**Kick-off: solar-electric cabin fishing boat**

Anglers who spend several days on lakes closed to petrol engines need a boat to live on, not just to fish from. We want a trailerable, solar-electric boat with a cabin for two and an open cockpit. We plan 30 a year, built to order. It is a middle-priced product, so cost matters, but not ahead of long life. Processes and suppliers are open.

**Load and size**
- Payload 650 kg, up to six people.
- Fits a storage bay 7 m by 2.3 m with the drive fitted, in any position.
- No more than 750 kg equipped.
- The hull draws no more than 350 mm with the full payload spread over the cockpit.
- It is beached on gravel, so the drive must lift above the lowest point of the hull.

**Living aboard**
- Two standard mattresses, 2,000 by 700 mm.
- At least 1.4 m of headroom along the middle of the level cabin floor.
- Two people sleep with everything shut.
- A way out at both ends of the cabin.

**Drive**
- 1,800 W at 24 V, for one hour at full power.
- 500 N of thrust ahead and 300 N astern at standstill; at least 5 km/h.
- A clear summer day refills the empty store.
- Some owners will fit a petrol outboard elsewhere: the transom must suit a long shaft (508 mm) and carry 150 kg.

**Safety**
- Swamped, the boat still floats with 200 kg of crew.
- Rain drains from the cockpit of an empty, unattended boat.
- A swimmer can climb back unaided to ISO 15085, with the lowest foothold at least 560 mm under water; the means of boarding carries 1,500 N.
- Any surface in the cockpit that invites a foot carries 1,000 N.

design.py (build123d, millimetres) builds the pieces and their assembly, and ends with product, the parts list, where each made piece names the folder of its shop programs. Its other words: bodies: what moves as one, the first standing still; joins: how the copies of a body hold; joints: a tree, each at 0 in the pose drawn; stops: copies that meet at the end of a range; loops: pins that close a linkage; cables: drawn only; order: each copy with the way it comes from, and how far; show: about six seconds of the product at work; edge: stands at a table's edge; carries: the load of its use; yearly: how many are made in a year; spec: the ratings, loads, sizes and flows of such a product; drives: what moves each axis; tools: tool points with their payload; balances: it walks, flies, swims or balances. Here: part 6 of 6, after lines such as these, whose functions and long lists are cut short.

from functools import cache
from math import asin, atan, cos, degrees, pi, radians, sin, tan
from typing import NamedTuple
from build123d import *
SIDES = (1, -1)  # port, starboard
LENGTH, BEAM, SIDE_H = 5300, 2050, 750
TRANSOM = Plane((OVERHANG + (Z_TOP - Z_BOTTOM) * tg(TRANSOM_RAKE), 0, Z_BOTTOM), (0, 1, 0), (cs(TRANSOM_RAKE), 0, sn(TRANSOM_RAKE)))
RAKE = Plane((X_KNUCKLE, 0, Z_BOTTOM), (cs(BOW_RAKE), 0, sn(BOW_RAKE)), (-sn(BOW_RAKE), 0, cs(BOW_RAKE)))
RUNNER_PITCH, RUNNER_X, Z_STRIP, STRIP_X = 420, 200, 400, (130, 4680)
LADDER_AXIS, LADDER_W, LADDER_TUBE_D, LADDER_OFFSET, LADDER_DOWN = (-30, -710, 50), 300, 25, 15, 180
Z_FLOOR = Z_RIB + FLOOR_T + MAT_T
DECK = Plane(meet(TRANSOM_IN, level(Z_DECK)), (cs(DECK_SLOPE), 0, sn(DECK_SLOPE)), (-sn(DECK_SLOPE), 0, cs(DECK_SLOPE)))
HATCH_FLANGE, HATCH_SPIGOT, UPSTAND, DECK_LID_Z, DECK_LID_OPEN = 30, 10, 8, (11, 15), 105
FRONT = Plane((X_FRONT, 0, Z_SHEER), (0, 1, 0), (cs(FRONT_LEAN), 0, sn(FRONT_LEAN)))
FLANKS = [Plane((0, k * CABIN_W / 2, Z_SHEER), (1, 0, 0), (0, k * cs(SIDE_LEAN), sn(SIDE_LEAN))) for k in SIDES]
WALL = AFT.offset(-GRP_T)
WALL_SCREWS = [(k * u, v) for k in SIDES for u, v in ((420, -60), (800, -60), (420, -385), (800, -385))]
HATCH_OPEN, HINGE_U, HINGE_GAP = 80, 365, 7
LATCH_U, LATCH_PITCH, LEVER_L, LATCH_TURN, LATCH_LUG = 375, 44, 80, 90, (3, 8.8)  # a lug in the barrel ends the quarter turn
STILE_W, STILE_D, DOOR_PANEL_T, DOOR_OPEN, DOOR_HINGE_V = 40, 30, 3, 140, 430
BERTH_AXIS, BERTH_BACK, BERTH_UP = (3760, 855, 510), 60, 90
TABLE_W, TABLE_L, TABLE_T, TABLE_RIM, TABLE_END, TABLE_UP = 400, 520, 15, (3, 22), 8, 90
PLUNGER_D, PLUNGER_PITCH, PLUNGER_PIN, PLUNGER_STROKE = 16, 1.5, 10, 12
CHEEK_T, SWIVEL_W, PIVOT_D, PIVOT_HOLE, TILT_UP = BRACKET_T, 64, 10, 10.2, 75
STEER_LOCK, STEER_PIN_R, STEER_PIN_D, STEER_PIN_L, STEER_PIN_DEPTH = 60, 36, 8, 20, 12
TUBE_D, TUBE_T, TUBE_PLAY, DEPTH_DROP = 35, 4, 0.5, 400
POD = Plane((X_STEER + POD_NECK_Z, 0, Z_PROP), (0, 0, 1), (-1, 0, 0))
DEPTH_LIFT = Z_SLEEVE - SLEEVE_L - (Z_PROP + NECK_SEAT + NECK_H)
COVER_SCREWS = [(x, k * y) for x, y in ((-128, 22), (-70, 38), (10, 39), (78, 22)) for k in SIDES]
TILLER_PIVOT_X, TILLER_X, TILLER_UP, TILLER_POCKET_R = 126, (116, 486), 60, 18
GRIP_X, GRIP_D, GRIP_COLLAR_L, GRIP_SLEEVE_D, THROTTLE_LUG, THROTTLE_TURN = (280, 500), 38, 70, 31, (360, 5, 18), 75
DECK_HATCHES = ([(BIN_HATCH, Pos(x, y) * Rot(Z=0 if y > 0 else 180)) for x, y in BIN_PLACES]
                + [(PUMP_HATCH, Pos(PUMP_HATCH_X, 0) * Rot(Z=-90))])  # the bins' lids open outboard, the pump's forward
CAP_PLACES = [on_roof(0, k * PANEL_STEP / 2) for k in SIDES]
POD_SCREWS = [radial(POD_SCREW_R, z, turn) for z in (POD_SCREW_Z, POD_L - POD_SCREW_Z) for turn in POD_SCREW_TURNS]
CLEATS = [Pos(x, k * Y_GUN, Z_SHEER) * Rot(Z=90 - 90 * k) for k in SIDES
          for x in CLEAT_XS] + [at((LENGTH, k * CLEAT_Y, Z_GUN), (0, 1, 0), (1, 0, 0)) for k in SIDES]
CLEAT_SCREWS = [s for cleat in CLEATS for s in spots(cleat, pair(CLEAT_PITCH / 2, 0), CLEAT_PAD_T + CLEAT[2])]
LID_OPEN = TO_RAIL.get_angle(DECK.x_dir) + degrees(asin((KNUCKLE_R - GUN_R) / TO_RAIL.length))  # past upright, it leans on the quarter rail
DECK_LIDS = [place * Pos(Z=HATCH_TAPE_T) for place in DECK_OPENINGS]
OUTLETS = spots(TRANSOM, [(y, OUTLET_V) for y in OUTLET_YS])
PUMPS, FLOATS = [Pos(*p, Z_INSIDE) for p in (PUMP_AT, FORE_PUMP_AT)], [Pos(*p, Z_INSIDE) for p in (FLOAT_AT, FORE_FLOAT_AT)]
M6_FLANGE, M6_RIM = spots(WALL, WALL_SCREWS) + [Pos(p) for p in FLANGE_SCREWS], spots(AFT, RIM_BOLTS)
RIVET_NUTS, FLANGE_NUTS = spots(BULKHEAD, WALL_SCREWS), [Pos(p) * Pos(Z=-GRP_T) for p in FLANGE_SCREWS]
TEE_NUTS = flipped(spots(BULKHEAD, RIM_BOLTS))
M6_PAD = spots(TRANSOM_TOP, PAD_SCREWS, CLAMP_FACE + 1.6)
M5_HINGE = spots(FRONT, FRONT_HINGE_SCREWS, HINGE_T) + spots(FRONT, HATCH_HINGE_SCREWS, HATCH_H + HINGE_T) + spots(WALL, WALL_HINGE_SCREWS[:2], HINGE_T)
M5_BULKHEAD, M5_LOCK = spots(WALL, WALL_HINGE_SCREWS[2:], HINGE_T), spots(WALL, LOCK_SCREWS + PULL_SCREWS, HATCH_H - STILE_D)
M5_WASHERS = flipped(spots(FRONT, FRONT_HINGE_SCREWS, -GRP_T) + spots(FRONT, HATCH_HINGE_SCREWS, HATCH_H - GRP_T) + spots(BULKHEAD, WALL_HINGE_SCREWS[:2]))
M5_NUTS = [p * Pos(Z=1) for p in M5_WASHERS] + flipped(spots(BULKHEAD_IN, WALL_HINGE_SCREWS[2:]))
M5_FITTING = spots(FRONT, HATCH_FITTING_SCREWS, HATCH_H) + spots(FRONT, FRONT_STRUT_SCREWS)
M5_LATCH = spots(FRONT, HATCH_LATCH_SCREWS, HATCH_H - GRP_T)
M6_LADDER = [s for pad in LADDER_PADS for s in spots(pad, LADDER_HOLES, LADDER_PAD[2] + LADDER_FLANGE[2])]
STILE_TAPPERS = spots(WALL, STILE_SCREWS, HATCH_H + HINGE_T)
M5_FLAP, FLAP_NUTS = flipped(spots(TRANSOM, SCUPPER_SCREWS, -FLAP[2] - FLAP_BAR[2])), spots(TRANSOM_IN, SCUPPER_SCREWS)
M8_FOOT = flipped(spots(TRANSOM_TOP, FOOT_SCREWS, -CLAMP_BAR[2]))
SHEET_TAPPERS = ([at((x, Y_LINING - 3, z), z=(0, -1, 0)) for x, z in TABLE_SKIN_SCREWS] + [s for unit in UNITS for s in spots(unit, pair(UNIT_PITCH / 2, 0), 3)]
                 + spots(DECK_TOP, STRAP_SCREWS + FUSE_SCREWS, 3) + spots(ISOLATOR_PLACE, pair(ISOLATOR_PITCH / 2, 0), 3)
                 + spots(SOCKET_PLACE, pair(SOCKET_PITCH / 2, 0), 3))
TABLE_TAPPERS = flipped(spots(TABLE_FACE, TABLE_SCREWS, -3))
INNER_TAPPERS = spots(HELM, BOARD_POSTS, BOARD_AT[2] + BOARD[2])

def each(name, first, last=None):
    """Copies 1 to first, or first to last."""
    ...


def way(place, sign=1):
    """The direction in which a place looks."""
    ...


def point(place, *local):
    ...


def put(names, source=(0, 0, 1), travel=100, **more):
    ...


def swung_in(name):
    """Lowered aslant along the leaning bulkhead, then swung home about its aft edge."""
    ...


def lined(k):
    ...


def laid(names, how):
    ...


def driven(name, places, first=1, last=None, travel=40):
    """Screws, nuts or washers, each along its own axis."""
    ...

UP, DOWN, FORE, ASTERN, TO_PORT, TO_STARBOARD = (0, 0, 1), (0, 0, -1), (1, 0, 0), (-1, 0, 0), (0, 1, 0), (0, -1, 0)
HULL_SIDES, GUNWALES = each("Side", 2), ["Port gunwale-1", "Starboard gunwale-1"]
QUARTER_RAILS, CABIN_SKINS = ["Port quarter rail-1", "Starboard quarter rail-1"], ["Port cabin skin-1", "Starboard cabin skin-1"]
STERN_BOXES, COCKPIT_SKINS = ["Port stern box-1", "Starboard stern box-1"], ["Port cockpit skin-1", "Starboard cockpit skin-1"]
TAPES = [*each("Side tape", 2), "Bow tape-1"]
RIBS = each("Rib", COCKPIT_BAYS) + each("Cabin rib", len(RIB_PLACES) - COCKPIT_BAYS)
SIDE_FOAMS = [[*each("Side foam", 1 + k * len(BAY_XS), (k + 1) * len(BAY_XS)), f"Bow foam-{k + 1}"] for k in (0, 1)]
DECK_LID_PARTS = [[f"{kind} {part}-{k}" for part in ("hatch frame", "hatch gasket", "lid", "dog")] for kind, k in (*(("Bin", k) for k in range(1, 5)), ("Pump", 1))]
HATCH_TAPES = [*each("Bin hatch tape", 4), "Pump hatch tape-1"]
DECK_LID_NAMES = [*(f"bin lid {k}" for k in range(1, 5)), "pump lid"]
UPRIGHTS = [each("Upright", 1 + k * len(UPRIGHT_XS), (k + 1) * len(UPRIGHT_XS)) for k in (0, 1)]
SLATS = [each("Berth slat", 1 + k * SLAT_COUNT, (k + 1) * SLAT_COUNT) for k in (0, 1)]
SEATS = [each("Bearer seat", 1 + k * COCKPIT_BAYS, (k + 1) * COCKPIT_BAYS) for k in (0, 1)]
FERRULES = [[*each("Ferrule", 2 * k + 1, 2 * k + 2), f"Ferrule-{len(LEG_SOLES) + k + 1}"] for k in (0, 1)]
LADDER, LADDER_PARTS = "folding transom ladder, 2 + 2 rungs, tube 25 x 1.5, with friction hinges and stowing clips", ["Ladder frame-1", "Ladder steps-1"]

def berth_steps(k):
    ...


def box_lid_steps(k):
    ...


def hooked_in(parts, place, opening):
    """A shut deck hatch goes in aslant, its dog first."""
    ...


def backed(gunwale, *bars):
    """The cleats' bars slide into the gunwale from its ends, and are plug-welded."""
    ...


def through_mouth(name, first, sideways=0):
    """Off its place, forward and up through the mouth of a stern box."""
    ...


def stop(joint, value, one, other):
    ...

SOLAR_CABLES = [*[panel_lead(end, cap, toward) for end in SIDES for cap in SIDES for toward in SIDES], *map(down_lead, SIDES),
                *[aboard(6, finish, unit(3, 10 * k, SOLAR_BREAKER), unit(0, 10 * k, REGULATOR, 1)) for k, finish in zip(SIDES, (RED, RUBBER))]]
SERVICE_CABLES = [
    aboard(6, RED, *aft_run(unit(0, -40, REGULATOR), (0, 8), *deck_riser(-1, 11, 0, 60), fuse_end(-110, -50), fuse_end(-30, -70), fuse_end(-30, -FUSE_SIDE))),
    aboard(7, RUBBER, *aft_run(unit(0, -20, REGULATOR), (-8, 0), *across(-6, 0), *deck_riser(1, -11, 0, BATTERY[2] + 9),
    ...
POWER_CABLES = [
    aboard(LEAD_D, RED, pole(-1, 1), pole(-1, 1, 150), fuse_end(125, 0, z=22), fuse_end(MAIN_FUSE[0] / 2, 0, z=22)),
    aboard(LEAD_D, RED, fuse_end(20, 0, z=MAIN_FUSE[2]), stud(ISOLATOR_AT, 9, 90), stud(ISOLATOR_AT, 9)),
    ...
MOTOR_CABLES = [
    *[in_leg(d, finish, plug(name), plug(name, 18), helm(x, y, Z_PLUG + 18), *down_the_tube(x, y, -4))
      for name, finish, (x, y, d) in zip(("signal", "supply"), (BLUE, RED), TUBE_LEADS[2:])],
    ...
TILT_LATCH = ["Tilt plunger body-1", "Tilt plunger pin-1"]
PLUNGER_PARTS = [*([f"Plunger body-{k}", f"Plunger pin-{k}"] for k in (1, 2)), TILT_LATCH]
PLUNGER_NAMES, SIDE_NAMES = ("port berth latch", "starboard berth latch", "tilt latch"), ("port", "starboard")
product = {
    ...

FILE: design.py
    "stops": [
        stop("tilt", 0, "Swivel housing-1", "Stop bar-1"), stop("tilt", TILT_UP, "Swivel housing-1", "Stop bar-2"),
        *[stop("steering", k * STEER_LOCK, "Steering sleeve-1", "Steering pin-1") for k in SIDES],
        stop("depth", -DEPTH_DROP, "Depth collar-1", "Steering sleeve-1"), stop("depth", DEPTH_LIFT, "Pod neck-1", "Steering sleeve-1"),
        *[stop("tiller", value, "Tiller tube-1", "Head base-1") for value in (0, TILLER_UP)],
        *[stop("throttle", k * THROTTLE_TURN, "Grip-1", "Grip sleeve-1") for k in SIDES],
        stop("hatch", 0, "Hatch-1", "Hatch seal-1"), stop("hatch", HATCH_OPEN, "Strut rod-1", "Strut tube-1"),
        stop("door", 0, "Lock stile-1", "Door seal-1"), stop("door", DOOR_OPEN, "Door strike-1", "Door buffer-1"),
        *[stop("ladder", value, *LADDER_PARTS[::-1]) for value in (0, LADDER_DOWN)],
        *[stop("table", value, "Table arm-1", "Table bracket-1") for value in (0, TABLE_UP)],
        *[s for k, side in enumerate(SIDE_NAMES)
          for s in (stop(f"{side} berth", 0, FERRULES[k][0], "Cabin mat-1"),
                    stop(f"{side} berth", BERTH_UP, f"Berth ear-{2 * k + 1}", f"Berth stop-{2 * k + 1}"),
                    stop(f"{side} box lid", 0, f"Box lid-{k + 1}", f"Lid seal-{k + 1}"), stop(f"{side} box lid", LID_OPEN, f"Box lid-{k + 1}", QUARTER_RAILS[k]))],
        *[stop(name, value, f"{piece} cam-{k}", f"{piece} body-{k}") for value in (0, LATCH_TURN) for name, piece, k in (
            ("door lock", "Lock", 1), *((f"{side} {kind} latch", piece, k) for k, side in enumerate(SIDE_NAMES, 1) for kind, piece in (("hatch", "Latch"), ("box", "Lid latch"))))],
        *[stop(name, value, pin, body) for name, (body, pin) in zip(PLUNGER_NAMES, PLUNGER_PARTS) for value in (0, PLUNGER_STROKE)],
        *[s for name, (frame, seal, lid, _) in zip(DECK_LID_NAMES, DECK_LID_PARTS) for s in (stop(name, 0, lid, seal), stop(name, DECK_LID_OPEN, lid, frame))],
    ],
    # Rails:
    #   36 V, 17 A   three strings of two panels (44 V with no load) -> roof caps -> two-pole breaker -> solar regulator
    #   24 V, 100 A  two batteries in series through a 125 A link fuse, charged at 25 A through a 30 A fuse -> main fuse -> isolator -> 25 mm2 leads
    #                -> socket and plug -> 16 mm2 tails -> motor controller in the pod (81 A at full power) -> three 16 mm2 phases (115 A at peak torque);
    #                the Hall sensors report to it
    #   24 V, 3.4 A  7.5 A fuse ahead of the isolator -> two-core cable -> both float switches -> both bilge pumps
    #   5 V, 0.1 A   24 V from the controller by a thin two-core lead -> regulator on the tiller board -> microcontroller, which reads the twist grip's Hall sensor and starts only
    #                from neutral; it feeds the controller's enable line through the lanyard stop switch, and drops it when the grip's signal leaves its range,
    #                as a broken core makes it do; enable, speed and direction are pulled low, and reach the controller by the signal cable
    #   12 V, 20 A   isolator -> 15 A fuse -> converter -> fuse panel -> door lamp (0.25 A) and sockets
    # Neither pole touches the hull.
    "cables": [*SOLAR_CABLES, *SERVICE_CABLES, *POWER_CABLES, *MOTOR_CABLES],
    "drives": [{"joint": "propeller", "by": ["Stator-1", "Rotor-1"], "rated": 12, "peak": 17, "speed": 1400 * 6}],
    "tools": [{"on": "Cabin floor-1", "at": (LENGTH / 2, 0, Z_FLOOR), "payload_kg": 650}],
    "balances": True,
    "edge": [-1, 0, -RUNNER_X],
    "order": [
        put("Bottom-1"), put(RIBS), put(each("Runner", 5), DOWN), put(each("Bow runner", 5), way(RAKE, -1)),
        put("Transom-1", ASTERN), put("Doubler-1", UP, 500), put("Drain boss-1", way(TRANSOM, -1)), put("Bow plate-1", FORE), put(each("Knee", 2), UP, 300),
        put("Bulkhead-1", WALL.y_dir, 800), put(each("Ladder pad", 4), way(TRANSOM, -1)),
        *[s for k, out in enumerate((TO_PORT, TO_STARBOARD))
          for s in (put(HULL_SIDES[k], out), put(f"Rub strip-{k + 1}", out), put(each("Strip cap", 2 * k + 1, 2 * k + 2), out),
                    put([*UPRIGHTS[k], f"Bow upright-{k + 1}"], UP, 750), put(SEATS[k], -Vector(out)))],
        put("Ledge-2", UP, 300), put(each("Bottom foam", 12), UP, 800), swung_in("Cabin floor-1"),
        *lined(0), *lined(1), put("Rod tunnel-1", UP, 800), put("Ledge-1", WALL.y_dir, 600), put(each("Cockpit foam", 4), UP, 800),
        put(each("Deck bearer", 4), UP, 600), put("Cockpit deck-1", UP, 600),
        put(COCKPIT_SKINS, UP, 600), put(each("Corner strip", 2), UP, 600), put(each("Battery chock", 4), UP, 600), put(STERN_BOXES, UP, 600),
        put(each("Box top", 2), UP, 300), put(SIDE_FOAMS[0] + SIDE_FOAMS[1], UP, 750),
        *[s for k in (0, 1) for s in backed(GUNWALES[k], (2 * k + 2, ASTERN, 2000), (2 * k + 1, ASTERN, 400))],
        *backed("Bow gunwale-1", (5, TO_PORT, 400), (6, TO_STARBOARD, 400)), put(QUARTER_RAILS), put(each("Notch cap", 2), UP, 300),

        put("Drain plug-1", way(TRANSOM, -1), 30),
        *[s for k in (1, 2) for s in ({"group": f"outlet {k}", "steps": [put(f"Outlet-{k}"), put(f"Outlet washer-{k}", way(TRANSOM), 60)]},
                                      put(f"@outlet {k}", way(TRANSOM, -1), 60), through_mouth(f"Outlet nut-{k}", TRANSOM.z_dir * 40, 30))],
        *[put(each(name, 2), way(TRANSOM, -1), 30) for name in ("Scupper flap", "Flap bar")], *driven("Flap screw", M5_FLAP), *driven("Flap nut", FLAP_NUTS),
        put(LADDER_PARTS, way(TRANSOM, -1)), *driven("Ladder screw", M6_LADDER),
        *[through_mouth(f"Deck grommet-{k}", DECK.z_dir * 40, 30 * (k == 3)) for k in range(1, 5)], put(each("Bulkhead grommet", 3), way(WALL, -1)),
        *[{"put": [f"Knee grommet-{k + 1}"], "path": [(0, -60 * side, 0), (0, 0, 700)]} for k, side in enumerate(SIDES)],
        put(["Bilge pump-1", "Float switch-1"], FORE, 0, path=[(0, 0, 300), (100, 0, 0), (0, 0, 500)]), put(["Bilge pump-2", "Float switch-2"], UP, 800),
        {"put": ["Hose clip-1"], "path": [(0, 40, 0), (-20, 0, 130), (0, -40, 0), (0, 0, 700)]}, {"put": ["Hose clip-2"], "path": [(0, 40, 0), (0, 0, 800)]},
        *[through_mouth(f"Hose clip-{k}", TRANSOM.z_dir * 40, 30) for k in (3, 4)],
        put("Deck mat-1", DECK.z_dir, 0, path=[(0, 0, 3), (0, 0, 600)]), put("Cabin mat-1", UP, 0, path=[(0, 0, 150), (100, 0, 700)]),
        laid(["Bilge hose-1", "Fore hose-1"], "threaded"),
        put(each("Bin", 4), UP, 800), put(HATCH_TAPES[:-1], UP, 800), put(HATCH_TAPES[-1], way(DECK), 200),
        *map(hooked_in, DECK_LID_PARTS, DECK_LIDS, [opening for opening, _ in DECK_HATCHES]), put("Door buffer-1", UP, 600),
        put("Clamp pad-1", way(TRANSOM), 60), *driven("Pad washer", M6_PAD), *driven("Pad screw", M6_PAD),
        *driven("Rivet nut", RIVET_NUTS), *driven("Flange nut", FLANGE_NUTS),
        *driven("Cleat pad", CLEATS), *driven("Cleat", CLEATS), *driven("Cleat screw", CLEAT_SCREWS),
        *berth_steps(0), *berth_steps(1),
        {"group": "table", "steps": [put("Table top-1"), put("Long rim-1", FORE), put("Long rim-2", ASTERN), put("Short rim-1"), put("Short rim-2", DOWN),
                                     *[put([f"Table bracket-{k}", f"Table arm-{k}"], TO_PORT) for k in (1, 2)], *driven("Table screw", TABLE_TAPPERS)]},
        put("@table", TO_STARBOARD, 200), put(["Solar regulator-1", "Converter-1", "Fuse panel-1", "Solar breaker-1"], TO_PORT),
        put([*each("Battery", 2), "Link fuse-1", "Main fuse-1"], DECK.z_dir, 600), put([*each("Battery strap", 2), *each("Pole boot", 4)], DECK.z_dir, 600),
        put(["Isolator-1", "Motor socket-1"], TO_PORT), *driven("Sheet screw", SHEET_TAPPERS), *box_lid_steps(0), *box_lid_steps(1),

        {"group": "door frame", "steps": [put(each("Door jamb", 2), way(WALL)), put(each("Door sill", 2), way(WALL))]},
        {"group": "aft wall", "steps": [put("Aft wall-1"), *driven("Tee nut", TEE_NUTS), put(each("Aft pane", 2), way(WALL)),
                                        laid(each("Aft gasket", 2), "opened"),
                                        put([*each("Air vent", 2), "Door lamp-1", "@door frame"], way(WALL)), put("Door seal-1", way(WALL))]},
        {"put": ["@aft wall"], "path": [tuple(WALL.z_dir * 60), (0, 0, 600)]}, *driven("Flange screw", M6_FLANGE, 1, len(WALL_SCREWS)),
        {"group": "door", "steps": [put(["Hinge stile-1", "Lock stile-1"]), put(each("Door rail", 2), way(WALL)), put("Door panel-1", way(WALL, -1)),
                                    put(["Door strike-1", "Door drip-1", *each("Door vent", 2)], way(WALL))]},
        put("@door", way(WALL)), *[put([f"Hinge foot-{k}", f"Hinge leaf-{k}"], way(WALL)) for k in (3, 4)],
        *driven("Hinge screw", M5_HINGE, 9), *driven("Bulkhead screw", M5_BULKHEAD), *driven("Washer M5", M5_WASHERS, 9), *driven("Nut M5", M5_NUTS, 9),
        *driven("Stile screw", STILE_TAPPERS),
        put(["Lock body-1", "Lock cam-1"], way(WALL, -1)), put("Door pull-1", way(WALL, -1)), *driven("Lock screw", M5_LOCK), put("Lock lever-1", way(WALL)),
        {"group": "hatch", "steps": [put("Hatch-1"), laid("Hatch gasket-1", "opened"), put("Hatch pane-1", way(FRONT)),
                                     *[put([f"Hinge foot-{k}", f"Hinge leaf-{k}"], way(FRONT)) for k in (1, 2)],
                                     *driven("Hinge screw", M5_HINGE, 5, 8), *driven("Washer M5", M5_WASHERS, 5, 8), *driven("Nut M5", M5_NUTS, 5, 8)]},
        {"group": "latch bar", "steps": [put("Latch bar-1"), *[put([f"Latch body-{k}", f"Latch cam-{k}"], way(FRONT, -1)) for k in (1, 2)],
                                         *driven("Latch screw", M5_LATCH)]},
        {"group": "cabin", "steps": [
            put("Cabin shell-1"), put("Roof core-1", DOWN, 1000), put("Roof liner-1", DOWN, 1000), laid(each("Side gasket", 2), "opened"),
            *driven("Side pane", FLANKS),
            put("Hatch seal-1", way(FRONT)), put("@hatch", way(FRONT)), *driven("Hinge screw", M5_HINGE, 1, 4), *driven("Washer M5", M5_WASHERS, 1, 4),
            *driven("Nut M5", M5_NUTS, 1, 4),
            put(["@latch bar", *each("Hatch pull", 2)], way(FRONT, -1)),
            *[put([f"Strut {part}-{k}" for part in ("foot", "tube", "rod", "tip")], way(FRONT, -1)) for k in (1, 2)], *driven("Fitting screw", M5_FITTING),
            *[put([f"Solar laminate-{k}", f"Solar cells-{k}"]) for k in range(1, 7)], *driven("Roof cap", CAP_PLACES), put(each("Panel clip", 10))]},
        put(TAPES[:2]), put(TAPES[2]), put("@cabin", WALL.y_dir, 1100), *driven("Flange screw", M6_FLANGE, len(WALL_SCREWS) + 1), *driven("Rim bolt", M6_RIM),

        {"group": "rotor", "steps": [put("Propeller shaft-1"), put("Rotor key-1"), put("Rotor-1", ASTERN, 240),
                                     put(["Bearing inner ring-1", "Bearing outer ring-1"], FORE, 30),
                                     put(["Bearing inner ring-2", "Bearing outer ring-2"], ASTERN, 120)]},
        {"group": "end cap", "steps": [put("End cap-1"), put("Lip seal-1", ASTERN, 30), put("Lip seal-2", ASTERN, 30), put("Cap O-ring-1", FORE, 30),
                                       put("Wave washer-1", FORE, 30)]},
        {"group": "nose", "steps": [put("Nose cone-1"), put("Motor controller-1", ASTERN), put("Nose O-ring-1", ASTERN, 30)]},
        {"group": "leg", "steps": [put("Pod housing-1"), put("Pod neck-1"), put("Skeg-1", DOWN), put("Shaft tube-1"), put("Stator-1", ASTERN, 200),
                                   put("@rotor", ASTERN, 200), put("@end cap", ASTERN, 130),
                                   put("@nose", FORE, 50), *driven("Pod screw", [POD.location * p for p in POD_SCREWS]),
                                   put("Drive pin-1"), put("Propeller-1", ASTERN), put("Propeller washer-1", ASTERN), put("Nut M10-6", ASTERN)]},
        {"group": "swivel", "steps": [put("Swivel housing-1"), put(["Steering bush-1", "Steering pin-1"]), put("Steering bush-2", DOWN),
                                      put("Steering sleeve-1", UP, 300), put("Sleeve ring-1", DOWN),
                                      put(["Ring screw-1", *each("Thumb screw", 2)], ASTERN)]},
        {"group": "tiller", "steps": [put("Tiller tube-1"), put("Tiller bush-1", ASTERN, 20), put(["Grip sleeve-1", "Grip-1"], FORE, 250), put("Grip screw-1", DOWN)]},
        {"group": "head", "steps": [put("Head base-1"), put("Stop switch-1", DOWN), put("Switch nut-1"), put(each("Cable gland", 2), DOWN), put("Wire seal-1", FORE),
                                    put("@tiller", FORE), put("Head bolt-3", TO_STARBOARD), put("Head nut-3", TO_PORT), put("Tiller board-1"),
                                    *driven("Board screw", INNER_TAPPERS)]},
        {"group": "tilt latch", "steps": [put(TILT_LATCH), put("Shear tip-1", TO_STARBOARD, 30)]},
        {"group": "outboard", "steps": [
            put("Bracket cheek-1"), put(each("Stop bar", 2), TO_STARBOARD), put("Bracket cheek-2", TO_STARBOARD),
            put(["Clamp beam-1", "Foot bar-1"], -TRANSOM.y_dir),
            put("@swivel", (-1, 0, 1), 320), put(each("Nylon washer", 5, 6), (-1, 0, 1)), put("Tilt bolt-1", TO_STARBOARD, 130), put("Nut M10-5", TO_PORT),
            put("@tilt latch", TO_PORT),
            put("@leg", DOWN, 900), put(each("Key screw", 2), TO_PORT, 30), put("Depth collar-1", UP, 250), put("Collar screw-1", ASTERN),
            put("Tube seal-1", UP, 120), put("@head"), put(each("Head bolt", 2), ASTERN), put(each("Head nut", 2), FORE),
            put("Head gasket-1"), put("Head cover-1"),
            *[{"put": each("Cover screw", len(COVER_SCREWS))[k::2], "path": [(0, 0, -40), (0, 200 * side, 0)]} for k, side in enumerate(SIDES)],
            put(each("Clamp screw", 2), way(TRANSOM)), put(each("Thrust pad", 2), way(TRANSOM, -1), 20)]},
        put("@outboard", TRANSOM.y_dir, 650), *driven("Foot screw", M8_FOOT), put("Motor plug-1", TO_PORT, 60),
    ],
    "show": [
        {"move": {"depth": -DEPTH_DROP, "door lock": LATCH_TURN, **{f"{side} {name} latch": LATCH_TURN for side in SIDE_NAMES for name in ("hatch", "box")},
                  **{f"{name} dog": LATCH_TURN for name in DECK_LID_NAMES[:2]}, **{name: PLUNGER_STROKE for name in PLUNGER_NAMES[:2]}}, "seconds": 0.8},
        {"move": {"throttle": THROTTLE_TURN, "propeller": 720, "hatch": HATCH_OPEN, "door": 100}, "seconds": 1.2},
        {"move": {"propeller": 1800, "steering": 40, "table": TABLE_UP}, "seconds": 1, "steady": True},
        {"move": {"propeller": 2880, "steering": -40, "port berth": BERTH_UP, "starboard berth": BERTH_UP}, "seconds": 1, "steady": True},
        {"move": {"propeller": 3240, "steering": 0, "throttle": 0, "tiller": TILLER_UP, "tilt latch": PLUNGER_STROKE}, "seconds": 0.8},
        {"move": {"tilt": TILT_UP, "ladder": LADDER_DOWN, **{f"{side} box lid": LID_OPEN for side in SIDE_NAMES},
                  **{name: DECK_LID_OPEN for name in DECK_LID_NAMES[:2]}}, "seconds": 1.2},
        {"move": {"tilt latch": 0}, "seconds": 0.2},
    ],
    "carries": [{"on": SLATS[0][9:12], "newtons": 1000}, {"on": SLATS[0][-3:], "newtons": 1000}],
    "spec": {
        "size": [None, BEAM, None],  # the outboard stands out beyond the hull's length
        "grams": 630000,
        "volts": 24, "watts": 1800, "run_hours": 1,
        "loads": [{"on": "Propeller-1", "newtons": 500, "way": FORE}, {"on": "Box lid-1", "newtons": 1000, "way": DOWN},
                  {"on": "Doubler-1", "newtons": 1500, "way": DOWN}, {"on": "Propeller-1", "newtons": 300, "way": ASTERN},
                  {"on": "Ladder frame-1", "newtons": 1500, "way": DOWN}],
        "flows": [{"of": "water", "bar": 0.3, "in": point(pump, 0, 0, 12), "out": point(outlet, 0, 0, 0), "bore": 22} for pump, outlet in zip(PUMPS, OUTLETS)],
    },
}
